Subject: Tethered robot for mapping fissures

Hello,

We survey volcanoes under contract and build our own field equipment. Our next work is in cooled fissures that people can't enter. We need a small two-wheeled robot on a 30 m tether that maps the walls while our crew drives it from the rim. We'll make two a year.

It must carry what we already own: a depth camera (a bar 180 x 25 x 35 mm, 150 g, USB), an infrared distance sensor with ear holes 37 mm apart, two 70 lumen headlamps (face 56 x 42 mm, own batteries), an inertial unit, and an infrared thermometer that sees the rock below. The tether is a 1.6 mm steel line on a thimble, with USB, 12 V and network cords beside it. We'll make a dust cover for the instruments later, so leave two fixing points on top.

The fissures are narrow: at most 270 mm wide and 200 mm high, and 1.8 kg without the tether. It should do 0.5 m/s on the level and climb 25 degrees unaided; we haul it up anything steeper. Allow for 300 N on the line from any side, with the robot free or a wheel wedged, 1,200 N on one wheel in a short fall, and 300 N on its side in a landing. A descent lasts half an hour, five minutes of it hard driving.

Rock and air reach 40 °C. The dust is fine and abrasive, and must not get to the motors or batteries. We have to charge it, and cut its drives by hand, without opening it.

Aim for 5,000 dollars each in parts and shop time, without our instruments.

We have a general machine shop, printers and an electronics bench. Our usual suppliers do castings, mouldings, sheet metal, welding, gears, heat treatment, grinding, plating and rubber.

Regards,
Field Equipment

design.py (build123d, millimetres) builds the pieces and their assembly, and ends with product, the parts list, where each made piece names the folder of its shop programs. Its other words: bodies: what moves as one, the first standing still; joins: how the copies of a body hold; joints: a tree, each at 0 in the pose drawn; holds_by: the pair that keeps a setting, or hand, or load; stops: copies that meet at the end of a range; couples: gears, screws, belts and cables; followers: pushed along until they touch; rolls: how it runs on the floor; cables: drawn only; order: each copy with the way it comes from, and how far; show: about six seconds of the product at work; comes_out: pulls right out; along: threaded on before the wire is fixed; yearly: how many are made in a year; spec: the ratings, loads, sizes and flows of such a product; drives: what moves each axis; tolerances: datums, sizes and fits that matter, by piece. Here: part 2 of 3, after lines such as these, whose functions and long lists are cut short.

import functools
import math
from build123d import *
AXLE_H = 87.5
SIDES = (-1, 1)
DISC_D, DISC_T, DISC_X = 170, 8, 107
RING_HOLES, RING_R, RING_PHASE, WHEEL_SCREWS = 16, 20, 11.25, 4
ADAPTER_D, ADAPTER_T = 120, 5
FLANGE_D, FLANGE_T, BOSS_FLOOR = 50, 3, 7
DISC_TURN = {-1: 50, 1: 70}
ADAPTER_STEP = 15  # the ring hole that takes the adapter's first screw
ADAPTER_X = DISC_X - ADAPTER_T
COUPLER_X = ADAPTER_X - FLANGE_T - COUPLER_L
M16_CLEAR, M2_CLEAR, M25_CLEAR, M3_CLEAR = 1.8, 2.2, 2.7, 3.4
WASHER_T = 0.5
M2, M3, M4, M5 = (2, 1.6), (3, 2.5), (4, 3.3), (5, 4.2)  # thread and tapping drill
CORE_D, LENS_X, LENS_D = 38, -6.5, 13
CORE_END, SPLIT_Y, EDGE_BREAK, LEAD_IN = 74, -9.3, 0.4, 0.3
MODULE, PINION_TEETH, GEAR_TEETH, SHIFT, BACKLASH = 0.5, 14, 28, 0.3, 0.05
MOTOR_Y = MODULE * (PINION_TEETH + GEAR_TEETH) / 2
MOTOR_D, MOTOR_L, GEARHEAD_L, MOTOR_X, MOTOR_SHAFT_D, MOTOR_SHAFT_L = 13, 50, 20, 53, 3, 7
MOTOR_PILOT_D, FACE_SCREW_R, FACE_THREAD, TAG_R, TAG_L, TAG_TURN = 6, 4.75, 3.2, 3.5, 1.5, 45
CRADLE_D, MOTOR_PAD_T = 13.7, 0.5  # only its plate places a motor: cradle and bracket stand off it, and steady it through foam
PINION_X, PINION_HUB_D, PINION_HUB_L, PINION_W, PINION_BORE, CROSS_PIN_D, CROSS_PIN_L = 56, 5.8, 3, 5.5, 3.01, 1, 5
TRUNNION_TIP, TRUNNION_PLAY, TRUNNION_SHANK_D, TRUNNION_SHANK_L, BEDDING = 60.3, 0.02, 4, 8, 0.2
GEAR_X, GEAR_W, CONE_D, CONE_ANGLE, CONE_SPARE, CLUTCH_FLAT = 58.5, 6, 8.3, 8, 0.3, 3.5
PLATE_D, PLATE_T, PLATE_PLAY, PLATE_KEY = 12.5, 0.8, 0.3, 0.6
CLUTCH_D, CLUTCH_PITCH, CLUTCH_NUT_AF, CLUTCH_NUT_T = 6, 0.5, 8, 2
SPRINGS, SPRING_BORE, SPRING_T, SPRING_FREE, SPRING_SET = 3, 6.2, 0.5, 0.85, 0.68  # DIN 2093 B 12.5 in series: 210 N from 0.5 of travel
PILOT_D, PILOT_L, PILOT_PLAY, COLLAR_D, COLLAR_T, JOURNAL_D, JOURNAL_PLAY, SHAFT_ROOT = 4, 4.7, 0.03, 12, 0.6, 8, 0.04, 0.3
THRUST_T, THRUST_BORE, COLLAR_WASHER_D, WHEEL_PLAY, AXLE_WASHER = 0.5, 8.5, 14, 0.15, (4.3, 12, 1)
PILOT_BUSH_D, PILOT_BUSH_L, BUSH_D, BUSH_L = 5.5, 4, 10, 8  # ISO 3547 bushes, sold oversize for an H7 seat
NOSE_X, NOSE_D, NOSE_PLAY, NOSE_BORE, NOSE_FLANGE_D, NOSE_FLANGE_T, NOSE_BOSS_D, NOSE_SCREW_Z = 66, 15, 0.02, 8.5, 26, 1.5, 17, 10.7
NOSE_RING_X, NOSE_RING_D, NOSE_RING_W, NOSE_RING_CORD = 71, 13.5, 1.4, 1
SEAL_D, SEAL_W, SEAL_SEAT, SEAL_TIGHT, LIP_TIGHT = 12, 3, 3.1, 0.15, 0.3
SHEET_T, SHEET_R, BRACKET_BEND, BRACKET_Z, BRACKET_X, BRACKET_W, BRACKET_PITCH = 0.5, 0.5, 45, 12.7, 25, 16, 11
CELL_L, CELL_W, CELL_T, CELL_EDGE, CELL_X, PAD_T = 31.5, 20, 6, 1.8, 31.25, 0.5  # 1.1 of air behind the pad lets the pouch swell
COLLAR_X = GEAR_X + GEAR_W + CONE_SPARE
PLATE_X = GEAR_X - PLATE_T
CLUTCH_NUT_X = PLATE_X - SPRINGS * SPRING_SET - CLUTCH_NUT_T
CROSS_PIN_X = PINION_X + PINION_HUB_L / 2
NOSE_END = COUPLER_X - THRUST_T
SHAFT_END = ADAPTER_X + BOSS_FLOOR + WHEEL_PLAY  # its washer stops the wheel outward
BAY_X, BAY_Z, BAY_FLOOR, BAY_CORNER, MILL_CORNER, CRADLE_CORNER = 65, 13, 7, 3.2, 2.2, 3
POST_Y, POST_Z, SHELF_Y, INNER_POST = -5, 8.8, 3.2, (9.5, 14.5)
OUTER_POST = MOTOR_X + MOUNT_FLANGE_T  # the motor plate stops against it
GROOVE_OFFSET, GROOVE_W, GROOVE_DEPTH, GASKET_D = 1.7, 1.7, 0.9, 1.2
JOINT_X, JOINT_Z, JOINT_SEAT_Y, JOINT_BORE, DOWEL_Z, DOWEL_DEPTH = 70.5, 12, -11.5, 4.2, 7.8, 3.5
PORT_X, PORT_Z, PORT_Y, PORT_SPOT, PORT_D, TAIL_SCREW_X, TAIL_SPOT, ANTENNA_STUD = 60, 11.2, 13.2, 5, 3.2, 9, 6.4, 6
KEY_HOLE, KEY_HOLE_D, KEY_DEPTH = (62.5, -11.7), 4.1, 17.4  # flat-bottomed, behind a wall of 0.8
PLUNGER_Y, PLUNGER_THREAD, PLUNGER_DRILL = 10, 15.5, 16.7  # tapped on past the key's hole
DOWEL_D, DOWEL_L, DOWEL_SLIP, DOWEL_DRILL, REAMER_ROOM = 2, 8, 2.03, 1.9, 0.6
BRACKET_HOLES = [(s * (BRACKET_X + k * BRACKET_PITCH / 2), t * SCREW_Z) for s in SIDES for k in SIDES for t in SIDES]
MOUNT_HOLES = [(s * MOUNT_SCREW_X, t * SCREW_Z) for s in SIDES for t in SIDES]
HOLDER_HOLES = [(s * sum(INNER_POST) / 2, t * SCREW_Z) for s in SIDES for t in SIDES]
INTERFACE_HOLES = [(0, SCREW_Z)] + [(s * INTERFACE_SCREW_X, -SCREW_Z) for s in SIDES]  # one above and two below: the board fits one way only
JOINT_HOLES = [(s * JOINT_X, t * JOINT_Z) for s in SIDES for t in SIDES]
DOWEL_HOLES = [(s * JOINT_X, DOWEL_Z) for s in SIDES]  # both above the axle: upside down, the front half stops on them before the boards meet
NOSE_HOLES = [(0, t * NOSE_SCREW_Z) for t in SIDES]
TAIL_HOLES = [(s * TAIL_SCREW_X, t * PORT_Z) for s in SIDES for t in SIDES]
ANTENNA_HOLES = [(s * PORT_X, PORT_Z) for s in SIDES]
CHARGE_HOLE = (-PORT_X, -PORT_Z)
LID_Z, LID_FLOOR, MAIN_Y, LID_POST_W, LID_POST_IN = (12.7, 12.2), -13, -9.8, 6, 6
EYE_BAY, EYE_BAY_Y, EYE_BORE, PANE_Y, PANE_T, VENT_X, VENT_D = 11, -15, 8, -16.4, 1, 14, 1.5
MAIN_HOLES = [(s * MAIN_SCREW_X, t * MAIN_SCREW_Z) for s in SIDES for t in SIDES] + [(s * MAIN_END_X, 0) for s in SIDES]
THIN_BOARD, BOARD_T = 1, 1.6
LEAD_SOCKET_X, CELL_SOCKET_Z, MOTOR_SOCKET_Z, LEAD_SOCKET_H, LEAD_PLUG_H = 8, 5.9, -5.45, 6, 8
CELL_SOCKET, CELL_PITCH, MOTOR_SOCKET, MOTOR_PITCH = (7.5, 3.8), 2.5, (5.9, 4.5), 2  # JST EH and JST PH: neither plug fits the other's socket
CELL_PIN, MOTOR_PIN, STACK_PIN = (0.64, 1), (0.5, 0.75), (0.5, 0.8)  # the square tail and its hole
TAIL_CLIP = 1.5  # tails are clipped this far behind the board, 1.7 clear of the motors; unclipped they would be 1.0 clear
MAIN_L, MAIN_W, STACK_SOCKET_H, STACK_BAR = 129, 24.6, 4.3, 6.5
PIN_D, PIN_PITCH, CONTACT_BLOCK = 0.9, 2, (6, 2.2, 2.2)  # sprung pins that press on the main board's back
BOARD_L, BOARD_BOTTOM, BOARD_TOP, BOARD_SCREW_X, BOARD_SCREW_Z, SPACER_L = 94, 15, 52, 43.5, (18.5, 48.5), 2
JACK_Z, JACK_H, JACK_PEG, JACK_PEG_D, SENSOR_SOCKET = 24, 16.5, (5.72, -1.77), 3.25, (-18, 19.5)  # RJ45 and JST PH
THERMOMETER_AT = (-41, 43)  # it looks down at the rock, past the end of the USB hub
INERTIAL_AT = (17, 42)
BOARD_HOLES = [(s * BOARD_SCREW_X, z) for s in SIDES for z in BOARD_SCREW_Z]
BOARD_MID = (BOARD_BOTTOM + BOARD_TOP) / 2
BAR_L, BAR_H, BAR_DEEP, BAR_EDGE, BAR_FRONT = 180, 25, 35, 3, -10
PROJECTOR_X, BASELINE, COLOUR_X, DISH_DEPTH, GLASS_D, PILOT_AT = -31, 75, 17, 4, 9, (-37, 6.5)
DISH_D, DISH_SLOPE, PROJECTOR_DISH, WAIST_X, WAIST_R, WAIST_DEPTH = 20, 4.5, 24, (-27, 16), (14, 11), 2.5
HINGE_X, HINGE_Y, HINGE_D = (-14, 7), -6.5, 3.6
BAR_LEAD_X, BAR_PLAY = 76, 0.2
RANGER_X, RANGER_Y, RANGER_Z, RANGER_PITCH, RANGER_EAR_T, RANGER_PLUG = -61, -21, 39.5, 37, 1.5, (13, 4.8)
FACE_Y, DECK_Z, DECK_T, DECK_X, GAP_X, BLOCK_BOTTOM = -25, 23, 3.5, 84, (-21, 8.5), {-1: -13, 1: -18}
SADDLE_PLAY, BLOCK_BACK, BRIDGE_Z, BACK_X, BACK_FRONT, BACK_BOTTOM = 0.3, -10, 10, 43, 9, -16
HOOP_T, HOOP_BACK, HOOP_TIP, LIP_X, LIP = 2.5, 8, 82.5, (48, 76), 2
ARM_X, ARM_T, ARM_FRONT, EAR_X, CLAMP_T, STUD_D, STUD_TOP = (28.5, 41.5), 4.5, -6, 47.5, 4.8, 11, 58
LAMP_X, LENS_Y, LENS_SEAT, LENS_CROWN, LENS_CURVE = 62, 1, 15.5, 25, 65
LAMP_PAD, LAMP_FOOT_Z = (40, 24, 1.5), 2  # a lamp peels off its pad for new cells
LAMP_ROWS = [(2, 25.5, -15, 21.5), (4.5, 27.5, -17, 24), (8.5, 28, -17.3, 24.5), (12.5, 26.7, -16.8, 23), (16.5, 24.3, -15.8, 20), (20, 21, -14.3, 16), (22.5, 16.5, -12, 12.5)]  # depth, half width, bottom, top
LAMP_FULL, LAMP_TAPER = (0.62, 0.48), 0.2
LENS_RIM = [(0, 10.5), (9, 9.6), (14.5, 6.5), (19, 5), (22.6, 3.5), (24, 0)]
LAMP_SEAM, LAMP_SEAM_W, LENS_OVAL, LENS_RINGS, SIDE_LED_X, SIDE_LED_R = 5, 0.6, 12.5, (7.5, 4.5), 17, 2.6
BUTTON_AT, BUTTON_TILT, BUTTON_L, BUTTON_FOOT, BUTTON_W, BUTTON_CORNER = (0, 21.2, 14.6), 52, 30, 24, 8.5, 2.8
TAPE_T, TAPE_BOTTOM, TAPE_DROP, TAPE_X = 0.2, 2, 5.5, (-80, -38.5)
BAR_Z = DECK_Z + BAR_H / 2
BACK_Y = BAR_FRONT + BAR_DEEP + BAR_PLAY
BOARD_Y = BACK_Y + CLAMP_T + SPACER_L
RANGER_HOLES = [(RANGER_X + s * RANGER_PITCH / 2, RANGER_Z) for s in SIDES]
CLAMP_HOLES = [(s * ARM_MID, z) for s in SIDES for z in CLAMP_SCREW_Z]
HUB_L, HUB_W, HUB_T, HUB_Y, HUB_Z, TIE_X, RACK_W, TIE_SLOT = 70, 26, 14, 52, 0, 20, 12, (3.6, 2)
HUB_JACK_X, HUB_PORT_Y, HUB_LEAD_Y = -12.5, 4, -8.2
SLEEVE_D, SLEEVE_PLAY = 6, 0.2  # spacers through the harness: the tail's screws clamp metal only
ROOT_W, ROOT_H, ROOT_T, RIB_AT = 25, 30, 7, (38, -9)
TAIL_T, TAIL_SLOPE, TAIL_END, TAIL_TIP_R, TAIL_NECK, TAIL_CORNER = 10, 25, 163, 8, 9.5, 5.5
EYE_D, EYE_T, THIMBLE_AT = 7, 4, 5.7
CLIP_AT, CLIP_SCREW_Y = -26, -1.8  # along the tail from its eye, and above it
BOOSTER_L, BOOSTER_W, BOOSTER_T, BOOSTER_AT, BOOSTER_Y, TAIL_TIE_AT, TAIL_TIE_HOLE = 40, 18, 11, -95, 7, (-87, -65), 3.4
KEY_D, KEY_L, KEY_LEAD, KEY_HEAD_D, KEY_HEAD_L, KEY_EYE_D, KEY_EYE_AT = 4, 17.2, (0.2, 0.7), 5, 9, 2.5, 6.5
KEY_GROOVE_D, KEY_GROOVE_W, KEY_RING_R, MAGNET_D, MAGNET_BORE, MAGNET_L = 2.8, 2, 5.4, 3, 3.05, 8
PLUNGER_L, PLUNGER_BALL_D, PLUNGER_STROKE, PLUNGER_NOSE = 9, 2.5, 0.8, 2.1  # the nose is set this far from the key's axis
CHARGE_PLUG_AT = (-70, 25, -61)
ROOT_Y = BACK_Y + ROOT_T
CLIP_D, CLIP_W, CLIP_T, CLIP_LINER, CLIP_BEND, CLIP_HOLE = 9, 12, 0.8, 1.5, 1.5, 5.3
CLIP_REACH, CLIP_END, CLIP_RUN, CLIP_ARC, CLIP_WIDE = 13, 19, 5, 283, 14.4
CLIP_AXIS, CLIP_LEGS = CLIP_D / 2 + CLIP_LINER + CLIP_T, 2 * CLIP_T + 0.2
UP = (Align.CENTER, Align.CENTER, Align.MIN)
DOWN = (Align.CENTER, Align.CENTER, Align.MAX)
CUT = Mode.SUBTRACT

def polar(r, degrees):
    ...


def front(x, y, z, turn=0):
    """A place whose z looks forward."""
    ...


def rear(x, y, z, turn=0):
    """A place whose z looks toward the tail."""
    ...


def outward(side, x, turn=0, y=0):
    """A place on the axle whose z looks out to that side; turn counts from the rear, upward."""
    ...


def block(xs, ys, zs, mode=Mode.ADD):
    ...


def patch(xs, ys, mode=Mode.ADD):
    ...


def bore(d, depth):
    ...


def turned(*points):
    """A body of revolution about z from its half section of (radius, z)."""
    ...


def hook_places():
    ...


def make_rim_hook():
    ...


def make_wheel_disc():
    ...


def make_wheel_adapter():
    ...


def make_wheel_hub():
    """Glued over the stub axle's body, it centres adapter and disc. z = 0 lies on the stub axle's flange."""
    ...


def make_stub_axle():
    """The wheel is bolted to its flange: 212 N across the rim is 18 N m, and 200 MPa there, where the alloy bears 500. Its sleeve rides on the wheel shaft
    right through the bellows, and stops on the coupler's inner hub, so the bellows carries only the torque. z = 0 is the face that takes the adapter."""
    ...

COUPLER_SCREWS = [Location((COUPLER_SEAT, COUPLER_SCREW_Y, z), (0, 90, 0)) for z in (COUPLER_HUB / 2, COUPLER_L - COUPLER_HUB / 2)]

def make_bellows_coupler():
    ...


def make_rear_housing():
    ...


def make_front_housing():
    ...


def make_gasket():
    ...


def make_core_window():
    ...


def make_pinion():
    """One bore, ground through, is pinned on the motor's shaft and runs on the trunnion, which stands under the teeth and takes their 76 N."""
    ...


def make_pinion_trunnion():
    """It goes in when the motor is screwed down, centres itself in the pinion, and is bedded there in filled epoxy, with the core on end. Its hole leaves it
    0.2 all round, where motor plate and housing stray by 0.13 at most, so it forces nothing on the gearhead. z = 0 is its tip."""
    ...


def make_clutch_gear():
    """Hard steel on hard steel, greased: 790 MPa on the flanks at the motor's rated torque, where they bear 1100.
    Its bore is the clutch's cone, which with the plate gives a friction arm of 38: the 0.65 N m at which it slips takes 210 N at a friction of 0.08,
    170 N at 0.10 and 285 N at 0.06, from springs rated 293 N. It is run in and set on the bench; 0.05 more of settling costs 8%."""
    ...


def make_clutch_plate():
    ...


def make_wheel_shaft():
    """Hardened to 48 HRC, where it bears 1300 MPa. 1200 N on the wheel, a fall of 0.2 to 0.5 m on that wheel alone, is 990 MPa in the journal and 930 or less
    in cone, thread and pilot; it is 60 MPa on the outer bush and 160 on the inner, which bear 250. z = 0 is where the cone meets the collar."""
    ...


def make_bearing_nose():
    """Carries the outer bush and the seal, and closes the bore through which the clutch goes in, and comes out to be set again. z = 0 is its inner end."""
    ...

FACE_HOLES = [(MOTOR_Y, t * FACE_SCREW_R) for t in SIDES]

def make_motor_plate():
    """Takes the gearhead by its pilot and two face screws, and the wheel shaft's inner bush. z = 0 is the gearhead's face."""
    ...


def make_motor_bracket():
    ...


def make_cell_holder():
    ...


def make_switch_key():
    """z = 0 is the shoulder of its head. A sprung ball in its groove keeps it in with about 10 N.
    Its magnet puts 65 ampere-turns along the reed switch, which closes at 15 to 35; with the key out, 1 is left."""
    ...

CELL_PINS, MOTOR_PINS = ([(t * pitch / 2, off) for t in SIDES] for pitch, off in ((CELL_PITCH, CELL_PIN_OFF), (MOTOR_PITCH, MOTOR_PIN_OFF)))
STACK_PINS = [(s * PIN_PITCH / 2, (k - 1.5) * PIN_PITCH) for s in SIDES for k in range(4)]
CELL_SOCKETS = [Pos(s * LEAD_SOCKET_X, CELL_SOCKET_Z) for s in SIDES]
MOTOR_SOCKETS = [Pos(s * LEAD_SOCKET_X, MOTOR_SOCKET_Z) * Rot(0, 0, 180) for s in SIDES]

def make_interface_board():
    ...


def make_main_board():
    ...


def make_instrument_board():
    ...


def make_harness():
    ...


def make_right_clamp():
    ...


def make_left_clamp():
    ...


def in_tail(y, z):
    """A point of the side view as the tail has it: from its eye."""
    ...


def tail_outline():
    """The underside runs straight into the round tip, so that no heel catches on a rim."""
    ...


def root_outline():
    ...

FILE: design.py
def eye_outline():
    """Where the tip is thinned for the thimble; the skid under it keeps its whole width."""
    with BuildSketch() as eye:
        patch((-TAIL_TIP_R, 3 * TAIL_TIP_R), (-EYE_D / 2, 3 * TAIL_TIP_R))
        fillet(eye.vertices(), TAIL_CORNER)
    return eye.sketch


TAIL_TIE_Y = BOOSTER_Y - BOOSTER_W / 2 - 0.5


def make_tail():
    """300 N on the eye from any side is 170 MPa at most, where the alloy bears 240."""
    with BuildPart() as tail:
        extrude(tail_outline(), TAIL_T / 2, both=True)
        extrude(root_outline(), ROOT_W / 2, both=True)
        for s in SIDES:
            with BuildSketch(Plane.XY.offset(s * EYE_T / 2)):
                add(eye_outline())
            extrude(amount=s * TAIL_T, mode=CUT)
        Hole(EYE_D / 2)
        with Locations((CLIP_AT, CLIP_SCREW_Y)):
            Hole(M5[0] / 2)
        with Locations(*[(x, TAIL_TIE_Y) for x in TAIL_TIE_AT]):
            Hole(TAIL_TIE_HOLE / 2)
        with Locations(*[Plane((*in_tail(ROOT_Y, z), x), z_dir=(*polar(1, TAIL_SLOPE), 0)).location for x, z in TAIL_HOLES]):
            bore(M3_CLEAR, ROOT_T)
    return tail.part


# ---------------------------------------------------------------- bought instruments

WINDOW_XS = (PROJECTOR_X, COLOUR_X, PROJECTOR_X + BASELINE)


def camera_waist():
    """The hollow between the round ends of the two raised panels that carry the windows."""
    with BuildPart() as waist:
        block(WAIST_X, (-BAR_H, BAR_H), (-WAIST_DEPTH, 0))
        with Locations(*[(x, 0) for x in WAIST_X]):
            Cone(*WAIST_R, WAIST_DEPTH, align=DOWN, mode=CUT)
    return waist.part


def make_depth_camera():
    with BuildPart() as camera:
        with BuildSketch():
            SlotOverall(BAR_L, BAR_H)
        extrude(amount=-BAR_DEEP)
        ends = camera.edges().group_by(Axis.Z)
        fillet(ends[0] + ends[-1], BAR_EDGE)
        add(camera_waist(), mode=CUT)
        for x, wide in zip(WINDOW_XS, (PROJECTOR_DISH, DISH_D, DISH_D)):
            for depth, less in ((0, 0), (DISH_DEPTH, 2 * DISH_SLOPE)):
                with BuildSketch(Plane.XY.offset(-depth)):
                    with Locations((x, 0)):
                        SlotOverall(wide - less, DISH_D - less) if wide > DISH_D else Circle((wide - less) / 2)
            loft(mode=CUT)
        with Locations(*[(x, 0, 0) for x in WINDOW_XS]):
            bore(GLASS_D, DISH_DEPTH + 2)
        with Locations(PILOT_AT):
            bore(2.5, DISH_DEPTH + 1)
        with Locations(*[(s * 74, -4) for s in SIDES]):
            bore(1.5, 2)  # microphones
        with BuildSketch(Plane.XY.offset(-12)):  # seam of the case
            SlotOverall(BAR_L + 2, BAR_H + 2)
            SlotOverall(BAR_L - 0.6, BAR_H - 0.6, mode=CUT)
        extrude(amount=-0.5, mode=CUT)
        with Locations((BAR_LEAD_X, 0, -BAR_DEEP)):
            Cylinder(3.2, 2, align=DOWN)
    return camera.part


def make_camera_glass():
    with BuildPart() as glass:
        Cylinder(GLASS_D / 2, 2.6, align=UP)
        fillet(glass.edges().sort_by(Axis.Z)[-1], 1.2)
        with Locations((0, 0, 2.6)):
            bore(3.5, 0.4)
    return glass.part


def make_camera_hinge():
    """What is left of the camera's stand; z = 0 is the underside of the bar."""
    length = HINGE_X[1] - HINGE_X[0]
    with BuildPart() as hinge:
        Box(length, 8, 1, align=DOWN)
        with Locations(*[(x * length / 7, -3, -HINGE_D / 2) for x in range(-3, 4)]):
            Cylinder(HINGE_D / 2 - 0.05, length / 7 - 0.8, rotation=(0, 90, 0))
    return hinge.part


def make_distance_sensor():
    with BuildPart() as sensor:
        with BuildSketch():
            SlotCenterToCenter(RANGER_PITCH, 7.5)
            with GridLocations(RANGER_PITCH, 0, 2, 1):
                Circle(1.6, mode=CUT)
        extrude(amount=RANGER_EAR_T)
        Box(29.5, 13, 7.2, align=UP)
        Box(29.5, 8.4, 13.5, align=UP)
        with Locations((-10, 0, 13.5)):
            bore(6, 2)
        block((1.5, 13.5), (-3, 3), (11.5, 13.5), CUT)
    return sensor.part


def make_sensor_emitter():
    with BuildPart() as lens:
        Cylinder(3, 2, align=UP)
        fillet(lens.edges().sort_by(Axis.Z)[-1], 1.5)
    return lens.part


def make_sensor_receiver():
    with BuildPart() as lens:
        Box(12, 6, 1.8, align=UP)
        fillet(lens.edges().group_by(Axis.Z)[-1], 1)
    return lens.part


def make_sensor_connector():
    with BuildPart() as connector:
        block((-5, 5), (-6.5, -RANGER_PLUG[0] + 1), (2.4, 7.2))
        block((-4, 4), (-6.5, -RANGER_PLUG[0]), (3, 6.6))
    return connector.part


def lamp_section(half, bottom, top):
    """A rounded box that is widest at the lens and narrows toward the button."""
    points = []
    for c, s in (polar(1, k * 15 - 6 * math.sin(math.radians(60 * k))) for k in range(24)):
        full = LAMP_FULL[s > 0]
        rise = abs(s) ** full
        points.append((half * math.copysign(abs(c) ** full, c) * (1 - LAMP_TAPER * rise ** 2 * (s > 0)), LENS_Y + ((top if s > 0 else bottom) - LENS_Y) * rise))
    return [(round(x, 2), round(y, 2)) for x, y in points]


def lens_outline(less=0):
    quarter = [(x * (1 - less / LENS_RIM[-1][0]), y * (1 - 1.4 * less / LENS_RIM[0][1])) for x, y in LENS_RIM]
    half = quarter + [(x, -y) for x, y in quarter[-2::-1]]
    with BuildSketch() as outline:
        with BuildLine():
            Spline(*[(x, y + LENS_Y) for x, y in half + [(-x, y) for x, y in half[-2:0:-1]]], periodic=True)
        make_face()
    return outline.sketch


BUTTON_PLACE = Location(BUTTON_AT, (-BUTTON_TILT, 0, 0))


def button_outline():
    with BuildSketch() as outline:
        Polygon(*[(s * half, t * BUTTON_W / 2) for s, t, half in ((-1, -1, BUTTON_FOOT / 2), (1, -1, BUTTON_FOOT / 2), (1, 1, BUTTON_L / 2), (-1, 1, BUTTON_L / 2))], align=None)
        fillet(outline.vertices(), BUTTON_CORNER)
    return outline.sketch


def make_lamp_case():
    with BuildPart() as case:
        for depth, *row in LAMP_ROWS:
            with BuildSketch(Plane.XY.offset(depth)):
                with BuildLine():
                    Spline(*lamp_section(*row), periodic=True)
                make_face()
        loft()
        with BuildSketch(Plane.XY.offset(LAMP_SEAM)):  # seam between the front and the battery door
            Rectangle(4 * LAMP_ROWS[1][1], 4 * LAMP_ROWS[1][1])
            with BuildLine():
                Spline(*lamp_section(*[v - math.copysign(LAMP_SEAM_W, v) for v in LAMP_ROWS[1][1:]]), periodic=True)
            make_face(mode=CUT)
        extrude(amount=LAMP_SEAM_W, mode=CUT)
        with BuildSketch(Plane.XY.offset(LAMP_PAD[2])):  # the foot that took the headband
            with Locations((0, LAMP_FOOT_Z)):
                RectangleRounded(44, 29, 6)
        extrude(amount=1.5)
        with BuildSketch(Plane.XY.offset(LENS_SEAT)):
            add(lens_outline())
        extrude(amount=LENS_CROWN, mode=CUT)
        with BuildSketch(Plane(BUTTON_PLACE).offset(-2.5)):
            add(button_outline())
        extrude(amount=6, mode=CUT)
    return case.part


def make_lamp_pad():
    with BuildPart() as pad:
        with Locations((0, LAMP_FOOT_Z)):
            Box(*LAMP_PAD, align=UP)
    return pad.part


def lens_dome(less):
    with BuildPart() as dome:
        with BuildSketch(Plane.XY.offset(LENS_SEAT)):
            add(lens_outline(less))
        extrude(amount=LENS_CROWN)
        with Locations((0, LENS_Y, LENS_CROWN - LENS_CURVE)):
            Sphere(LENS_CURVE - less, rotation=(90, 0, 0), mode=Mode.INTERSECT)
    return dome.part


def lens_grooves():
    """The bezel's inner edge, and the rings over the three LEDs."""
    with BuildPart() as grooves:
        with BuildSketch(Plane.XY.offset(LENS_SEAT)):
            with Locations((0, LENS_Y)):
                for half, high in [(LENS_OVAL, LENS_RIM[0][1] - 1.6), *[(r, r) for r in LENS_RINGS]]:
                    Ellipse(half, high)
                    Ellipse(half - LAMP_SEAM_W, high - LAMP_SEAM_W, mode=CUT)
            with Locations(*[(s * SIDE_LED_X, LENS_Y) for s in SIDES]):
                Circle(SIDE_LED_R + LAMP_SEAM_W)
                Circle(SIDE_LED_R, mode=CUT)
        extrude(amount=LENS_CROWN)
        with Locations((0, LENS_Y, LENS_CROWN - LENS_CURVE)):
            Sphere(LENS_CURVE - 0.3, rotation=(90, 0, 0), mode=CUT)
    return grooves.part


def make_lamp_lens():
    with BuildPart() as lens:
        add(lens_dome(0))
        add(lens_dome(1), mode=CUT)
        add(lens_grooves(), mode=CUT)
    return lens.part


def make_lamp_reflector():
    with BuildPart() as reflector:
        with BuildSketch(Plane.XY.offset(LENS_SEAT)):
            add(lens_outline(1.2))
        extrude(amount=2.6)
        with Locations((0, LENS_Y, LENS_SEAT + 1)):
            Cylinder(8.4, 6.6, align=UP)
            Cone(3, 7.6, 6.6, align=UP, mode=CUT)
            Cylinder(2, 2, align=UP)  # the white LED
        with Locations(*[(s * SIDE_LED_X, LENS_Y, LENS_SEAT + 3) for s in SIDES]):
            Sphere(SIDE_LED_R)  # the red LED and the battery light
    return reflector.part


def make_lamp_button():
    with BuildPart() as button:
        with BuildSketch(Plane.XY.offset(-2.5)):
            add(button_outline())
        extrude(amount=3.3)
        fillet(button.edges().group_by(Axis.Z)[-1], 1)
    return button.part


def make_left_tape():
    edge, top = GAP_X[0], DECK_Z + TAPE_T
    with BuildPart() as tape:
        block((TAPE_X[0], edge + TAPE_T), (FACE_Y - TAPE_T, RANGER_Y), (DECK_Z - TAPE_DROP, top))
        block((TAPE_X[1], edge + TAPE_T), (FACE_Y - TAPE_T, FACE_Y + 5), (TAPE_BOTTOM, top))
        block((TAPE_X[1], edge + TAPE_T), (FACE_Y, BAR_FRONT - LIP), (DECK_Z - TAPE_DROP, top))
        block((-DECK_X, edge), (FACE_Y, 0), (0, DECK_Z), CUT)
    return tape.part


def make_right_tape():
    with BuildPart() as tape:
        block((LIP_X[0] - 4, DECK_X - 1), (FACE_Y - TAPE_T, BAR_FRONT - LIP), (DECK_Z - TAPE_DROP, DECK_Z + TAPE_T))
        block((0, DECK_X), (FACE_Y, 0), (0, DECK_Z), CUT)
    return tape.part


def make_usb_hub():
    with BuildPart() as hub:
        Box(HUB_L, HUB_W, HUB_T)
        fillet(hub.edges(), 1.5)
        for s in SIDES:
            block((s * (HUB_L / 2 - 9), s * HUB_L), (HUB_PORT_Y - 6, HUB_PORT_Y + 6), (-2.25, 2.25), CUT)  # USB-A
        block((0, 12), (HUB_W / 2 - 9, HUB_W), (-2.25, 2.25), CUT)
        with Locations(rear(HUB_JACK_X, HUB_W / 2, 0)):
            bore(5.5, 9)  # 5.5 x 2.1 DC jack
        with Locations(outward(1, HUB_L / 2, y=HUB_LEAD_Y)):
            Cone(3.1, 2.6, 6, align=UP)
    return hub.part


def make_usb_booster():
    """The repeater at the robot's end of an active cable. z = 0 is the mouth of its socket."""
    with BuildPart() as booster:
        Box(BOOSTER_W, BOOSTER_T, BOOSTER_L, align=UP)
        fillet(booster.edges(), 1.5)
        block((-6, 6), (-2.25, 2.25), (0, 9), CUT)  # USB-A
        with Locations((0, 0, BOOSTER_L)):
            Cone(3.2, 2.6, 6, align=UP)
    return booster.part


def make_thermometer():
    """A breakout board on a right-angle header; z = 0 is the instrument board's face, and the can looks toward -y."""
    with BuildPart() as unit:
        Box(10.2, 2.5, 2.5, align=UP)
        block((-5.5, 5.5), (-1.25, -2.85), (1.5, 18.5))
        with Locations(Location((0, -2.85, 12.5), (90, 0, 0))):
            Cylinder(4.55, 17, align=UP)
            with Locations((0, 0, 17)):
                bore(3.5, 0.5)
    return unit.part


def make_inertial_unit():
    """A breakout board on a straight header; z = 0 is the instrument board's face."""
    with BuildPart() as breakout:
        block((-10.2, 10.2), (5, 7.5), (0, 2.5))
        block((-10.5, 10.5), (-8, 8), (2.5, 4.1))
        block((-2, 2), (-2, 2), (4.1, 5))
    return breakout.part


# ---------------------------------------------------------------- bought drive and electric parts

TAGS = [polar(t * TAG_R, TAG_TURN) for t in SIDES]
FACE_SCREWS = [(0, t * FACE_SCREW_R) for t in SIDES]


def make_gear_motor():
    r, pilot, shaft = MOTOR_D / 2, MOTOR_PILOT_D / 2 - 0.01, MOTOR_SHAFT_D / 2 + 0.02
    with BuildPart() as motor:
        add(turned((0, -MOTOR_L), (r - 0.5, -MOTOR_L), (r, 0.5 - MOTOR_L), (r, -GEARHEAD_L - 0.3), (r - 0.3, -GEARHEAD_L), (r, 0.3 - GEARHEAD_L), (r, -0.2), (r - 0.2, 0),
                   (pilot, 0), (pilot, 0.8), (pilot - 0.2, 1), (shaft, 1), (shaft, -6.1), (0, -6.1)))
        with Locations(*FACE_SCREWS):
            bore(1.6, FACE_THREAD)
        with Locations(*[(x, y, -MOTOR_L) for x, y in TAGS]):
            Box(1.5, 0.3, TAG_L, align=DOWN)
    return motor.part


def make_motor_shaft():
    with BuildPart() as shaft:
        with Locations((0, 0, MOTOR_SHAFT_L)):
            Cylinder(MOTOR_SHAFT_D / 2, MOTOR_SHAFT_L + 6, align=DOWN)
        with Locations((0, 0, CROSS_PIN_X - MOTOR_X)):
            Cylinder(CROSS_PIN_D / 2, 2 * MOTOR_SHAFT_D, rotation=(0, 90, 0), mode=CUT)
    return shaft.part


def make_cross_pin():
    with BuildPart() as part:
        Cylinder(CROSS_PIN_D / 2, CROSS_PIN_L, rotation=(0, 90, 0))
        chamfer(part.edges().filter_by(GeomType.CIRCLE), 0.1)
        Cylinder(CROSS_PIN_D / 2 - 0.2, CROSS_PIN_L, rotation=(0, 90, 0), mode=CUT)
        block((-CROSS_PIN_L, CROSS_PIN_L), (0, CROSS_PIN_D), (-0.05, 0.05), CUT)  # the slot
    return part.part


def wrapped_bush(inner, outer, length):
    with BuildPart() as bush:
        Cylinder(outer / 2, length, align=UP)
        chamfer(bush.edges().filter_by(GeomType.CIRCLE), 0.5, 0.5 * math.tan(math.radians(20)), reference=bush.faces().filter_by(GeomType.CYLINDER)[0])
        Hole(inner / 2)
        chamfer(bush.edges().filter_by(GeomType.CIRCLE).group_by(SortBy.RADIUS)[0], 0.15)
        block((-0.07, 0.07), (0, -outer), (0, length), CUT)  # the joint
    return bush.part


def make_shaft_seal():
    """z = 0 is its back. The lip looks outward, against grit, and the shaft's lead-in opens it from behind."""
    r, lip = (SEAL_D + SEAL_TIGHT) / 2, (JOURNAL_D - LIP_TIGHT) / 2
    return turned((r, SEAL_W), (r, 0), (lip + 0.6, 0), (lip, SEAL_W - 0.9), (lip, SEAL_W - 0.6), (lip + 0.5, SEAL_W - 0.3), (lip + 1.1, 0.9), (r - 0.6, 0.9), (r - 0.6, SEAL_W))


def make_disc_spring():
    return turned((PLATE_D / 2, 0), (PLATE_D / 2, SPRING_T), (SPRING_BORE / 2, SPRING_FREE), (SPRING_BORE / 2, SPRING_FREE - SPRING_T))


def make_cell():
    with BuildPart() as cell:
        Box(CELL_L, CELL_W, CELL_T, align=DOWN)
        fillet(cell.edges().filter_by(Axis.X), CELL_EDGE)
    return cell.part


def make_cell_pad():
    with BuildPart() as pad:
        with BuildSketch(Plane.YZ):
            with Locations((0, -CELL_T / 2 - PAD_T)):
                RectangleRounded(CELL_W + 2 * PAD_T, CELL_T + 2 * PAD_T, CELL_EDGE + PAD_T)
                RectangleRounded(CELL_W, CELL_T, CELL_EDGE, mode=CUT)
        extrude(amount=CELL_L / 2 + PAD_T, both=True)
    return pad.part


def tails(pins, pin):
    """What goes through the interface board."""
    with BuildPart() as part, Locations(*pins):
        Box(pin[0], pin[0], THIN_BOARD + TAIL_CLIP, align=DOWN)
    return part.part


def socket(length, width, height, wall, floor, *legs):
    with BuildPart() as part:
        Box(length, width, height, align=UP)
        with Locations((0, 0, floor)):
            Box(length - 2 * wall, width - 2 * wall, height, align=UP, mode=CUT)
        block((-0.4, 0.4), (0, width), (floor, height), CUT)  # keyway
        for leg in legs:
            add(leg)
    return part.part


def plug(length, width, height, wall, floor):
    with BuildPart() as part:
        block([s * (length / 2 - wall + 0.02) for s in SIDES], (wall - width / 2, width / 2 - wall), (floor, height))
        block((-0.4, 0.4), (0, width / 2), (floor, height))
    return part.part


STACK_H = SHELF_Y - MAIN_Y - 2 * THIN_BOARD


def make_stack_header():
    with BuildPart() as header:
        Box(4, 8, STACK_BAR, align=UP)
        with Locations(*STACK_PINS):
            Box(STACK_PIN[0], STACK_PIN[0], STACK_H - 0.8, align=UP)
        add(tails(STACK_PINS, STACK_PIN))
    return header.part


def make_stack_socket():
    with BuildPart() as strip:
        Box(4, 8, STACK_SOCKET_H, align=UP)
        with Locations((0, 0, STACK_SOCKET_H)), GridLocations(2, 2, 2, 4):
            Box(0.48, 0.48, 4, align=DOWN, mode=CUT)
    return strip.part


PIN_REACH = POST_Y - MAIN_Y - THIN_BOARD


def sprung_pins(count):
    with BuildPart() as pins:
        Box(*CONTACT_BLOCK, align=UP)
        with GridLocations(PIN_PITCH, 0, count, 1):
            Cylinder(PIN_D / 2, PIN_REACH, align=UP)
    return pins.part


def make_antenna_cartridge():
    """Coaxial: the outer two pins are its sleeve, which carries the board's ground to the antenna's stud and the housing."""
    with BuildPart() as cartridge:
        add(sprung_pins(3))
        Cylinder((M3[1] - 0.05) / 2, PORT_Y - ANTENNA_STUD - POST_Y, align=DOWN)
    return cartridge.part


def make_charge_contacts():
    with BuildPart() as contacts:
        add(sprung_pins(2))
        with GridLocations(PIN_PITCH, 0, 2, 1):
            Cylinder(PIN_D / 2, 2, align=DOWN)  # solder cups
    return contacts.part


def make_ball_plunger():
    """z = 0 is its nose."""
    with BuildPart() as body:
        Cylinder(M4[0] / 2, PLUNGER_L, align=DOWN)
        chamfer(body.edges().filter_by(GeomType.CIRCLE), 0.3)
        bore(PLUNGER_BALL_D - 0.05, 0.15)  # rolled in, keeps the ball
        with Locations((0, 0, -0.15)):
            bore(PLUNGER_BALL_D + 0.1, 0.6 * PLUNGER_L)  # room for the spring
        block((-M4[0], M4[0]), (-0.3, 0.3), (-PLUNGER_L, 0.7 - PLUNGER_L), CUT)
    return body.part


def make_plunger_ball():
    with BuildPart() as ball:
        with Locations((0, 0, PLUNGER_STROKE - PLUNGER_BALL_D / 2)):
            Sphere(PLUNGER_BALL_D / 2)
    return ball.part


def make_core_camera():
    with BuildPart() as camera:
        Box(8, 8, 3.5, align=UP)
        Cylinder(3.5, MAIN_Y - PANE_Y - 0.3, align=UP)
        with Locations((0, 0, MAIN_Y - PANE_Y - 0.3)):
            bore(4, 0.5)
    return camera.part


def make_network_jack():
    with BuildPart() as jack:
        Box(16, 16, JACK_H, align=UP)
        block((-5.85, 5.85), (-4, 4), (2.5, JACK_H), CUT)  # 8P8C
        block((-1.6, 1.6), (0, 6.5), (2.5, JACK_H), CUT)
        with Locations(*[(s * JACK_PEG[0], JACK_PEG[1]) for s in SIDES]):
            Cylinder(JACK_PEG_D / 2 - 0.15, 3, align=DOWN)
    return jack.part


def make_network_plug():
    with BuildPart() as part:
        block((-5.87, 5.87), (-4, 4), (2.5, JACK_H + 8))
        block((-1.6, 1.6), (0, 6), (4, JACK_H + 3))
        with Locations((0, 0, JACK_H + 8)):
            Cone(3.9, 3.1, 8, align=UP)
    return part.part


def make_usb_plug():
    with BuildPart() as part:
        Box(12, 4.54, 12, align=UP)
        Box(16, 8, 17, align=DOWN)
        fillet(part.edges().filter_by(Axis.Z).group_by(Axis.Z)[0], 2.4)
        with Locations((0, 0, -17)):
            Cone(2.4, 3.2, 7, align=DOWN)
    return part.part


def make_charge_plug():
    with BuildPart() as part:
        Box(13, 8, 13, align=UP)
        chamfer(part.edges().filter_by(Axis.Y).group_by(Axis.Z)[0], 3)
        fillet(part.edges().filter_by(Axis.Z), 1.5)
        with Locations((0, 0, 13)):
            Cone(3.9, 2.2, 14, align=UP)
        block((-2.8, 2.8), (-1.5, 1.5), (0, 6), CUT)
    return part.part


def cable_tie(width, height, corner):
    """Drawn closed round a bundle of that size, with its head underneath."""
    with BuildPart() as tie:
        with BuildSketch():
            RectangleRounded(width + 2, height + 2, corner + 1)
            RectangleRounded(width, height, corner, mode=CUT)
        extrude(amount=1.25, both=True)
        block((-2.5, 2.5), (-height / 2, -height / 2 - 3.6), (-2.3, 2.3))
    return tie.part


def make_clip_band():
    r, bend, upper = CLIP_AXIS - CLIP_T / 2, CLIP_BEND + CLIP_T / 2, CLIP_LEGS - CLIP_T / 2
    fall = math.degrees(math.asin((CLIP_AXIS - upper - bend) / (r + bend)))
    heel = polar(r + bend, fall)[0]
    with BuildPart() as band:
        with BuildLine(Plane.XZ) as path:
            Line((CLIP_END, CLIP_T / 2), (0, CLIP_T / 2))
            CenterArc((0, CLIP_AXIS), r, -90, -270 - fall)
            CenterArc((heel, upper + bend), bend, 180 - fall, 90 + fall)
            Line((heel, upper), (CLIP_END, upper))
        with BuildSketch(Plane((CLIP_END, 0, CLIP_T / 2), (0, 1, 0), (-1, 0, 0))):
            Rectangle(CLIP_W, CLIP_T)
        sweep(path=path.line)
        with Locations((CLIP_REACH, 0)):
            Hole(CLIP_HOLE / 2)
        fillet(band.edges().filter_by(Axis.Z).group_by(Axis.X)[-1], 0.4 * CLIP_W)
    return band.part


def make_clip_liner():
    with BuildPart() as liner:
        with BuildSketch(Plane.YZ) as channel:  # it grips the band's edges
            patch((-CLIP_WIDE / 2, CLIP_WIDE / 2), (-0.8, CLIP_T + CLIP_LINER))
            patch((-CLIP_W / 2 - 0.05, CLIP_W / 2 + 0.05), (-0.05, CLIP_T + 0.05), CUT)
            patch((2 - CLIP_W / 2, CLIP_W / 2 - 2), (-1.1, 0.1), CUT)
        extrude(amount=CLIP_RUN)
        revolve(channel.sketch, axis=Axis((0, 0, CLIP_AXIS), (0, 1, 0)), revolution_arc=CLIP_ARC)
        split(bisect_by=Plane.XY)
    return liner.part


def make_thimble():
    with BuildPart() as thimble:
        for less, mode in ((0, Mode.ADD), (0.8, CUT)):
            with BuildSketch():
                with BuildLine():
                    bow = CenterArc((0, 0), 4 - less, 70, 220)
                    Polyline(bow @ 0, ((4 - less) / math.cos(math.radians(70)), 0), bow @ 1)
                make_face()
            extrude(amount=1.3, both=True, mode=mode)
    return thimble.part


def torus(mean_r, wire_r):
    with BuildPart() as part:
        Torus(mean_r, wire_r)
    return part.part


def ring(inner, outer, height):
    return turned((inner / 2, 0), (outer / 2, 0), (outer / 2, height), (inner / 2, height))


# ---------------------------------------------------------------- standard fasteners

def cap_screw(d, length):
    head, key = {1.6: (3, 1.5), 2: (3.8, 1.5), 3: (5.5, 2.5), 5: (8.5, 4)}[d]
    with BuildPart() as screw:
        add(turned((0, -length), (0.38 * d, -length), (d / 2, 0.12 * d - length), (d / 2, 0), (head / 2, 0), (head / 2, 0.9 * d), (head / 2 - 0.08 * d, d), (0, d)))
        with BuildSketch(Plane.XY.offset(d)):
            RegularPolygon(key / 2, 6, major_radius=False)
        extrude(amount=-0.55 * d, mode=CUT)
    return screw.part


def button_screw(d, length):
    head, high, key = {4: (7.6, 2.2, 2.5)}[d]
    with BuildPart() as screw:
        with BuildSketch(Plane.XZ):
            with BuildLine():
                rim = Polyline((0.2 * head, high), (0, high), (0, -length), (0.38 * d, -length), (d / 2, 0.12 * d - length), (d / 2, 0), (head / 2, 0), (head / 2, 0.15 * high))
                RadiusArc(rim @ 0, rim @ 1, 0.6 * head)
            make_face()
        revolve(axis=Axis.Z)
        with BuildSketch(Plane.XY.offset(high)):
            RegularPolygon(key / 2, 6, major_radius=False)
        extrude(amount=-0.6 * high, mode=CUT)
    return screw.part


def pan_screw(d, length, pointed=False):
    head, high = {2.5: (5, 2.1), 2.9: (5.5, 2.4), 3: (5.6, 2.4)}[d]
    tip, taper = (0.1 * d, 0.8 * d) if pointed else (0.38 * d, 0.12 * d)
    with BuildPart() as screw:
        Cylinder(head / 2, high, align=UP)
        fillet(screw.edges().sort_by(Axis.Z)[-1], 0.55 * high)
        add(turned((0, -length), (tip, -length), (d / 2, taper - length), (d / 2, 0), (0, 0)))
        with Locations((0, 0, high)), PolarLocations(0, 2, angular_range=180):
            Box(0.5 * head, 0.2 * d, 0.55 * high, align=DOWN, mode=CUT)
    return screw.part


def nut(d, flats, height):
    corner = flats / math.sqrt(3)
    with BuildPart() as part:
        with BuildSketch():
            RegularPolygon(corner, 6)
        extrude(amount=height)
        edge = 0.06 * flats
        add(turned((d / 2, 0), (flats / 2, 0), (corner + 0.1, edge), (corner + 0.1, height - edge), (flats / 2, height), (d / 2, height)), mode=Mode.INTERSECT)
    return part.part


def lock_nut(d, flats, height, overall):
    with BuildPart() as part:
        add(nut(d, flats, height))
        add(turned((d / 2, height), (0.47 * flats, height), (0.4 * flats, overall), (d / 2, overall)))
    return part.part


def pin(d, length):
    return turned((0, 0), (d / 2 - 0.2, 0), (d / 2, 0.2), (d / 2, length - 0.2), (d / 2 - 0.2, length), (0, length))


def insert(d):
    return turned((d / 2, -4), (d / 2 + 0.5, -4), (d / 2 + 0.5, 0), (d / 2, 0))


# ---------------------------------------------------------------- places

AXLE = Pos(0, 0, AXLE_H)
FLIP = Rot(180, 0, 0)
MESH_TURN = 180 / PINION_TEETH
TAIL_FRAME = Pos(0, TAIL_END, TAIL_TIP_R - AXLE_H) * outward(1, 0, -TAIL_SLOPE)
TAIL_PLACE = AXLE * TAIL_FRAME
EYE_Y, EYE_Z = TAIL_END + THIMBLE_AT, TAIL_TIP_R - AXLE_H
BOOSTER_Z = (TAIL_T + BOOSTER_T) / 2
BOOSTER_PLACE = TAIL_PLACE * outward(1, BOOSTER_AT, y=BOOSTER_Y) * Pos(0, BOOSTER_Z, 0)
CLIP_PLACE = TAIL_PLACE * Pos(CLIP_AT, CLIP_SCREW_Y + CLIP_REACH, TAIL_T / 2) * Rot(0, 0, -90)
CLIP_SEAT = CLIP_PLACE * Pos(CLIP_REACH, 0, CLIP_LEGS)
KEY_PLACE = AXLE * rear(KEY_HOLE[0], PORT_Y, KEY_HOLE[1])
PLUNGER_PLACE = AXLE * Pos(KEY_HOLE[0] + PLUNGER_NOSE, PLUNGER_Y, KEY_HOLE[1]) * outward(-1, 0)
BALL_OUT = PLUNGER_NOSE + PLUNGER_BALL_D / 2 - KEY_D / 2 - math.sqrt(PLUNGER_BALL_D ** 2 - KEY_GROOVE_W ** 2) / 2  # it lies on both edges of the groove
BAR_PLACE = AXLE * front(0, BAR_FRONT, BAR_Z)
RANGER_PLACE = AXLE * front(RANGER_X, RANGER_Y, RANGER_Z)
LAMP_PLACES = [AXLE * front(s * LAMP_X, FACE_Y, 0) for s in SIDES]
MOTOR_SOCKET_PLACES, CELL_SOCKET_PLACES = ([AXLE * front(0, SHELF_Y - THIN_BOARD, 0) * p for p in places] for places in (MOTOR_SOCKETS, CELL_SOCKETS))
SPRING_PLACES = [Pos(0, 0, -(k + k % 2) * SPRING_SET) * Rot(180 * (1 - k % 2), 0, 0) for k in range(SPRINGS)]  # from the plate inward, turned over by turns
JACK_PLACE = AXLE * rear(0, BOARD_Y + BOARD_T, JACK_Z)
SENSOR_SOCKET_PLACE = AXLE * rear(SENSOR_SOCKET[0], BOARD_Y + BOARD_T, SENSOR_SOCKET[1])


def on_axle(x, turn=0, y=0):
    return [AXLE * outward(s, x, turn, y) for s in SIDES]


def disc_place(side):
    """Both discs are one piece, and lie the same way round, so that all hooks lean alike."""
    return AXLE * outward(1, DISC_X if side > 0 else -DISC_X - DISC_T, DISC_TURN[side])


def adapter_place(side):
    return AXLE * outward(side, ADAPTER_X, DISC_TURN[side] + RING_PHASE + ADAPTER_STEP * 360 / RING_HOLES)


def bolt_places(far=False):
    """The face under each wheel screw's head, or under its nut. The screws go in from the inside and the outside by turns."""
    faces = (Pos(RING_R, 0, -FLANGE_T) * FLIP, Pos(RING_R, 0, ADAPTER_T + DISC_T))
    return [adapter_place(s) * Rot(0, 0, k * 360 / WHEEL_SCREWS) * faces[(k + far) % 2] for s in SIDES for k in range(WHEEL_SCREWS)]


ON_WASHER = Pos(0, 0, WASHER_T)

if __name__ == "__main__":
    hook, disc, adapter, hub, stub, coupler = make_rim_hook(), make_wheel_disc(), make_wheel_adapter(), make_wheel_hub(), make_stub_axle(), make_bellows_coupler()
    shaft, gear, plate, spring, pinion = make_wheel_shaft(), make_clutch_gear(), make_clutch_plate(), make_disc_spring(), make_pinion()
    motor, motor_shaft, inner_bush, outer_bush, seal = make_gear_motor(), make_motor_shaft(), wrapped_bush(PILOT_D, PILOT_BUSH_D, PILOT_BUSH_L), wrapped_bush(JOURNAL_D, BUSH_D, BUSH_L), make_shaft_seal()
    mount, nose, trunnion, cross_pin, usb_plug = make_motor_plate(), make_bearing_nose(), make_pinion_trunnion(), make_cross_pin(), make_usb_plug()
    bracket, holder, pad, cell = make_motor_bracket(), make_cell_holder(), make_cell_pad(), make_cell()
    lamp, lamp_pad, lens, reflector, button, glass = make_lamp_case(), make_lamp_pad(), make_lamp_lens(), make_lamp_reflector(), make_lamp_button(), make_camera_glass()
    m16x5, m2x4, m2x5, m2x6, m2x16, m3x22, m3x25 = (cap_screw(*size) for size in ((1.6, 5), (2, 4), (2, 5), (2, 6), (2, 16), (3, 22), (3, 25)))
    m25x8, m3x8, m4x8, tapper = pan_screw(2.5, 8), pan_screw(3, 8), button_screw(4, 8), pan_screw(2.9, 9.5, True)
    m3_nut, m6_nut, washer, m3_insert, m25_insert = lock_nut(3, 5.5, 2.4, 4), nut(CLUTCH_D, CLUTCH_NUT_AF, CLUTCH_NUT_T), ring(3.2, 7, WASHER_T), insert(3), insert(2.5)
    thrust, dowel, spacer, cartridge = ring(THRUST_BORE, NOSE_BOSS_D, THRUST_T), pin(DOWEL_D, DOWEL_L), ring(2.7, 5, SPACER_L), make_antenna_cartridge()
    collar_washer, axle_washer, motor_pad = ring(THRUST_BORE, COLLAR_WASHER_D, THRUST_T), ring(*AXLE_WASHER), ring(MOTOR_D, MOTOR_D + 2 * MOTOR_PAD_T, BRACKET_W)
    nose_ring, sleeve = torus((NOSE_RING_D + NOSE_RING_CORD) / 2, NOSE_RING_CORD / 2), ring(3.2, SLEEVE_D, BACK_Y - PORT_Y)
    cell_socket, motor_socket = (socket(*size, LEAD_SOCKET_H, 0.5, 1.2, tails(*pins)) for size, *pins in ((CELL_SOCKET, CELL_PINS, CELL_PIN), (MOTOR_SOCKET, MOTOR_PINS, MOTOR_PIN)))
    cell_plug, motor_plug = (plug(*size, LEAD_PLUG_H, 0.5, 1.2) for size in (CELL_SOCKET, MOTOR_SOCKET))
    antenna = turned((0, -ANTENNA_STUD), (1.5, -ANTENNA_STUD), (1.5, 0), (2.3, 0), (2.3, 10), (1.6, 14), (1.6, 38), (2, 38.5), (2, 41), (0, 42))
    hub_tie, tail_tie = cable_tie(HUB_W, HUB_Z + HUB_T / 2 - BACK_BOTTOM, 0.05), cable_tie(BOOSTER_W, TAIL_T + BOOSTER_T, 0.05)
    assembly = Compound(children=[
        AXLE * make_rear_housing(),  # Rear housing-1
        AXLE * make_front_housing(),  # Front housing-1
        AXLE * front(0, SPLIT_Y + GROOVE_DEPTH, 0) * make_gasket(),  # Gasket-1
        *[AXLE * front(x, SPLIT_Y + DOWEL_DEPTH, z) * dowel for x, z in DOWEL_HOLES],  # Dowel
        *[AXLE * front(x, JOINT_SEAT_Y, z) * m2x6 for x, z in JOINT_HOLES],  # Housing screw
        *[p * nose for p in on_axle(NOSE_X)],  # Bearing nose
        *[p * nose_ring for p in on_axle(NOSE_RING_X)],  # Nose seal
        *[p * Pos(*hole) * m2x5 for p in on_axle(CORE_END + NOSE_FLANGE_T) for hole in NOSE_HOLES],  # Nose screw
        *[p * inner_bush for p in on_axle(MOTOR_X - PILOT_BUSH_L)],  # Inner bush
        *[p * outer_bush for p in on_axle(NOSE_X)],  # Outer bush
        *[p * seal for p in on_axle(NOSE_END - SEAL_SEAT)],  # Shaft seal
        *[p * shaft for p in on_axle(COLLAR_X)],  # Wheel shaft
        *[p * gear for p in on_axle(GEAR_X)],  # Clutch gear
        *[p * plate for p in on_axle(PLATE_X)],  # Clutch plate
        *[p * q * spring for p in on_axle(PLATE_X) for q in SPRING_PLACES],  # Clutch spring
        *[p * m6_nut for p in on_axle(CLUTCH_NUT_X)],  # Clutch nut
        *[p * collar_washer for p in on_axle(NOSE_X - THRUST_T)],  # Collar washer
        *[p * thrust for p in on_axle(NOSE_END)],  # Thrust washer
        *[p * axle_washer for p in on_axle(SHAFT_END)],  # Axle washer
        *[p * m4x8 for p in on_axle(SHAFT_END + AXLE_WASHER[2])],  # Axle screw
        *[p * motor for p in on_axle(MOTOR_X, y=MOTOR_Y)],  # Gear motor
        *[p * motor_shaft for p in on_axle(MOTOR_X, MESH_TURN, MOTOR_Y)],  # Motor shaft
        *[p * pinion for p in on_axle(PINION_X, MESH_TURN, MOTOR_Y)],  # Pinion
        *[p * cross_pin for p in on_axle(CROSS_PIN_X, MESH_TURN, MOTOR_Y)],  # Cross pin
        *[p * trunnion for p in on_axle(TRUNNION_TIP, y=MOTOR_Y)],  # Pinion trunnion
        *[p * motor_pad for p in on_axle(BRACKET_X - BRACKET_W / 2, y=MOTOR_Y)],  # Motor pad
        *[p * mount for p in on_axle(MOTOR_X)],  # Motor plate
        *[p * Pos(*hole) * m16x5 for p in on_axle(OUTER_POST) for hole in FACE_HOLES],  # Face screw
        *[AXLE * front(x, POST_Y - SHEET_T, z) * m2x16 for x, z in MOUNT_HOLES],  # Plate screw
        *[AXLE * front(s * BRACKET_X, BAY_FLOOR, 0) * bracket for s in SIDES],  # Motor bracket
        *[AXLE * front(x, BAY_FLOOR - SHEET_T, z) * m2x4 for x, z in BRACKET_HOLES],  # Bracket screw
        *[AXLE * front(0, POST_Y, 0, 90 - 90 * s) * holder for s in SIDES],  # Cell holder
        *[AXLE * front(s * CELL_X, POST_Y, 0) * pad for s in SIDES],  # Cell pad
        *[AXLE * front(s * CELL_X, POST_Y + PAD_T, 0) * cell for s in SIDES],  # Cell
        *[AXLE * front(x, POST_Y - SHEET_T, z) * m2x4 for x, z in HOLDER_HOLES],  # Holder screw
        AXLE * front(0, SHELF_Y, 0) * make_interface_board(),  # Interface board-1
        *[AXLE * front(x, SHELF_Y - THIN_BOARD, z) * m2x4 for x, z in INTERFACE_HOLES],  # Interface screw
        *[p * cell_socket for p in CELL_SOCKET_PLACES],  # Cell socket
        *[p * cell_plug for p in CELL_SOCKET_PLACES],  # Cell plug
        *[p * motor_socket for p in MOTOR_SOCKET_PLACES],  # Motor socket
        *[p * motor_plug for p in MOTOR_SOCKET_PLACES],  # Motor plug
        AXLE * front(0, SHELF_Y - THIN_BOARD, 0) * make_stack_header(),  # Stack header-1
        AXLE * rear(0, MAIN_Y + THIN_BOARD, 0) * make_stack_socket(),  # Stack socket-1
        AXLE * front(0, MAIN_Y + THIN_BOARD, 0) * make_main_board(),  # Main board-1
        *[AXLE * rear(x, MAIN_Y + THIN_BOARD, z) * m2x4 for x, z in MAIN_HOLES],  # Main board screw
        AXLE * front(LENS_X, MAIN_Y, 0) * make_core_camera(),  # Core camera-1
        AXLE * front(LENS_X, PANE_Y, 0) * make_core_window(),  # Core window-1
        AXLE * rear(VENT_X, LID_FLOOR, 0) * turned((0, 0), (3.5, 0), (3.5, 0.3), (0, 0.3)),  # Vent membrane-1
        *[AXLE * front(x, POST_Y, z) * cartridge for x, z in ANTENNA_HOLES],  # Antenna cartridge
        *[AXLE * rear(x, PORT_Y, z) * antenna for x, z in ANTENNA_HOLES],  # Antenna
        AXLE * rear(CHARGE_HOLE[0], PORT_Y, CHARGE_HOLE[1]) * turned((0.9, -6), (1.7, -6), (1.7, 0), (2.3, 0), (1.8, 3), (0.9, 3)),  # Lead grommet-1
        AXLE * front(CHARGE_HOLE[0], POST_Y, CHARGE_HOLE[1]) * make_charge_contacts(),  # Charge contacts-1
        AXLE * Pos(*CHARGE_PLUG_AT) * Rot(0, 0, 30) * make_charge_plug(),  # Charge plug-1
        KEY_PLACE * make_switch_key(),  # Switch key-1
        KEY_PLACE * Pos(0, 0, -KEY_L) * pin(MAGNET_D, MAGNET_L),  # Key magnet-1
        PLUNGER_PLACE * make_ball_plunger(),  # Ball plunger-1
        PLUNGER_PLACE * Pos(0, 0, BALL_OUT - PLUNGER_STROKE) * make_plunger_ball(),  # Plunger ball-1
        KEY_PLACE * Pos(0, -KEY_RING_R, KEY_EYE_AT) * torus(KEY_RING_R, 0.6),  # Key ring-1
        *[p * coupler for p in on_axle(COUPLER_X, -90)],  # Bellows coupler
        *[p * q * m2x6 for p in on_axle(COUPLER_X, -90) for q in COUPLER_SCREWS],  # Coupler screw
        *[adapter_place(s) * stub for s in SIDES],  # Stub axle
        *[adapter_place(s) * hub for s in SIDES],  # Wheel hub
        *[adapter_place(s) * adapter for s in SIDES],  # Wheel adapter
        *[disc_place(s) * disc for s in SIDES],  # Wheel disc
        *[disc_place(s) * p * hook for s in SIDES for p in hook_places()],  # Rim hook
        *[p * ON_WASHER * m3x22 for p in bolt_places()],  # Wheel screw
        *[p * washer for p in bolt_places() + bolt_places(far=True)],  # Wheel washer
        *[p * ON_WASHER * m3_nut for p in bolt_places(far=True)],  # Wheel nut
        AXLE * make_harness(),  # Harness-1
        *[AXLE * rear(x, BACK_Y, z) * m3_insert for x, z in CLAMP_HOLES],  # Harness insert
        AXLE * make_left_tape(),  # Left tape-1
        AXLE * make_right_tape(),  # Right tape-1
        *[p * lamp for p in LAMP_PLACES],  # Lamp case
        *[p * lens for p in LAMP_PLACES],  # Lamp lens
        *[p * reflector for p in LAMP_PLACES],  # Lamp reflector
        *[p * BUTTON_PLACE * button for p in LAMP_PLACES],  # Lamp button
        *[p * lamp_pad for p in LAMP_PLACES],  # Lamp pad
        BAR_PLACE * make_depth_camera(),  # Depth camera-1
        *[BAR_PLACE * Pos(x, 0, -DISH_DEPTH - 2) * glass for x in WINDOW_XS],  # Camera glass
        BAR_PLACE * Pos(*PILOT_AT, -DISH_DEPTH - 1) * turned((0, 0), (1.25, 0), (1.25, 3.6), (0.7, 4.2), (0, 4.2)),  # Camera pilot light-1
        AXLE * Pos(sum(HINGE_X) / 2, HINGE_Y + 3.5, DECK_Z) * make_camera_hinge(),  # Camera hinge-1
        AXLE * make_left_clamp(),  # Left clamp-1
        AXLE * make_right_clamp(),  # Right clamp-1
        *[AXLE * rear(x, BACK_Y + CLAMP_T, z) * m3x8 for x, z in CLAMP_HOLES],  # Clamp screw
        *[AXLE * rear(x, BACK_Y + CLAMP_T, z) * m25_insert for x, z in BOARD_HOLES],  # Clamp insert
        *[AXLE * rear(x, BACK_Y + CLAMP_T, z) * spacer for x, z in BOARD_HOLES],  # Board spacer
        AXLE * rear(0, BOARD_Y, BOARD_MID) * make_instrument_board(),  # Instrument board-1
        *[AXLE * rear(x, BOARD_Y + BOARD_T, z) * m25x8 for x, z in BOARD_HOLES],  # Board screw
        AXLE * rear(THERMOMETER_AT[0], BOARD_Y + BOARD_T, THERMOMETER_AT[1]) * make_thermometer(),  # Thermometer-1
        AXLE * rear(INERTIAL_AT[0], BOARD_Y + BOARD_T, INERTIAL_AT[1]) * make_inertial_unit(),  # Inertial unit-1
        JACK_PLACE * make_network_jack(),  # Network jack-1
        JACK_PLACE * make_network_plug(),  # Network plug-1
        SENSOR_SOCKET_PLACE * socket(7.9, 4.5, 6, 0.5, 1.2),  # Sensor socket-1
        SENSOR_SOCKET_PLACE * plug(7.9, 4.5, 8, 0.5, 1.2),  # Sensor plug-1
        RANGER_PLACE * make_distance_sensor(),  # Distance sensor-1
        RANGER_PLACE * Pos(-10, 0, 11.5) * make_sensor_emitter(),  # Sensor emitter-1
        RANGER_PLACE * Pos(7.5, 0, 11.5) * make_sensor_receiver(),  # Sensor receiver-1
        RANGER_PLACE * make_sensor_connector(),  # Sensor connector-1
        *[AXLE * front(x, RANGER_Y - RANGER_EAR_T, z) * tapper for x, z in RANGER_HOLES],  # Sensor screw
        AXLE * Pos(0, HUB_Y, HUB_Z) * make_usb_hub(),  # USB hub-1
        *[AXLE * Pos(s * TIE_X, HUB_Y, (HUB_Z + HUB_T / 2 + BACK_BOTTOM) / 2) * outward(1, 0) * hub_tie for s in SIDES],  # Hub tie
        AXLE * Pos(HUB_L / 2 + 3, HUB_Y + HUB_PORT_Y, HUB_Z) * outward(-1, 0) * usb_plug,  # Camera plug-1
        AXLE * rear(HUB_JACK_X, HUB_Y + HUB_W / 2, HUB_Z) * turned((0, -9), (2.75, -9), (2.75, 0), (4.2, 0), (4.2, 12), (2.4, 18), (0, 18)),  # Power plug-1
        TAIL_PLACE * make_tail(),  # Tail-1
        *[AXLE * rear(x, PORT_Y, z) * sleeve for x, z in TAIL_HOLES],  # Tail spacer
        *[AXLE * rear(x, ROOT_Y, z) * m3x25 for x, z in TAIL_HOLES],  # Tail screw
        AXLE * Pos(0, EYE_Y, EYE_Z) * Rot(0, 0, 90) * make_thimble(),  # Thimble-1
        AXLE * rear(0, EYE_Y + 17, EYE_Z) * ring(3.3, 5.5, 9),  # Swage sleeve-1
        BOOSTER_PLACE * make_usb_booster(),  # USB booster-1
        BOOSTER_PLACE * Pos(0, 0, -3) * usb_plug,  # Hub plug-1
        *[TAIL_PLACE * Pos(x, BOOSTER_Y, BOOSTER_T / 2) * outward(1, 0) * tail_tie for x in TAIL_TIE_AT],  # Tail tie
        CLIP_PLACE * make_clip_band(),  # Cord clip-1
        CLIP_PLACE * make_clip_liner(),  # Clip liner-1
        CLIP_SEAT * ring(5.3, 10, 1),  # Clip washer-1
        CLIP_SEAT * Pos(0, 0, 1) * cap_screw(5, 12),  # Clip screw-1
    ])


# ---------------------------------------------------------------- product

NAMES = {-1: "left", 1: "right"}
AHEAD, BEHIND, ABOVE, BELOW, RIGHT = [0, -1, 0], [0, 1, 0], [0, 0, 1], [0, 0, -1], [1, 0, 0]
DOWN_THE_TAIL = [0, *polar(1, -TAIL_SLOPE)]


def copies(name, count, first=1):
    return [f"{name}-{k}" for k in range(first, first + count)]


def of(side, name, each=1, first=1):
    """The copies of that name on one side; the left ones are numbered first."""
    return copies(name, each, first + each * (side > 0))


def one(side, name):
    return of(side, name)[0]
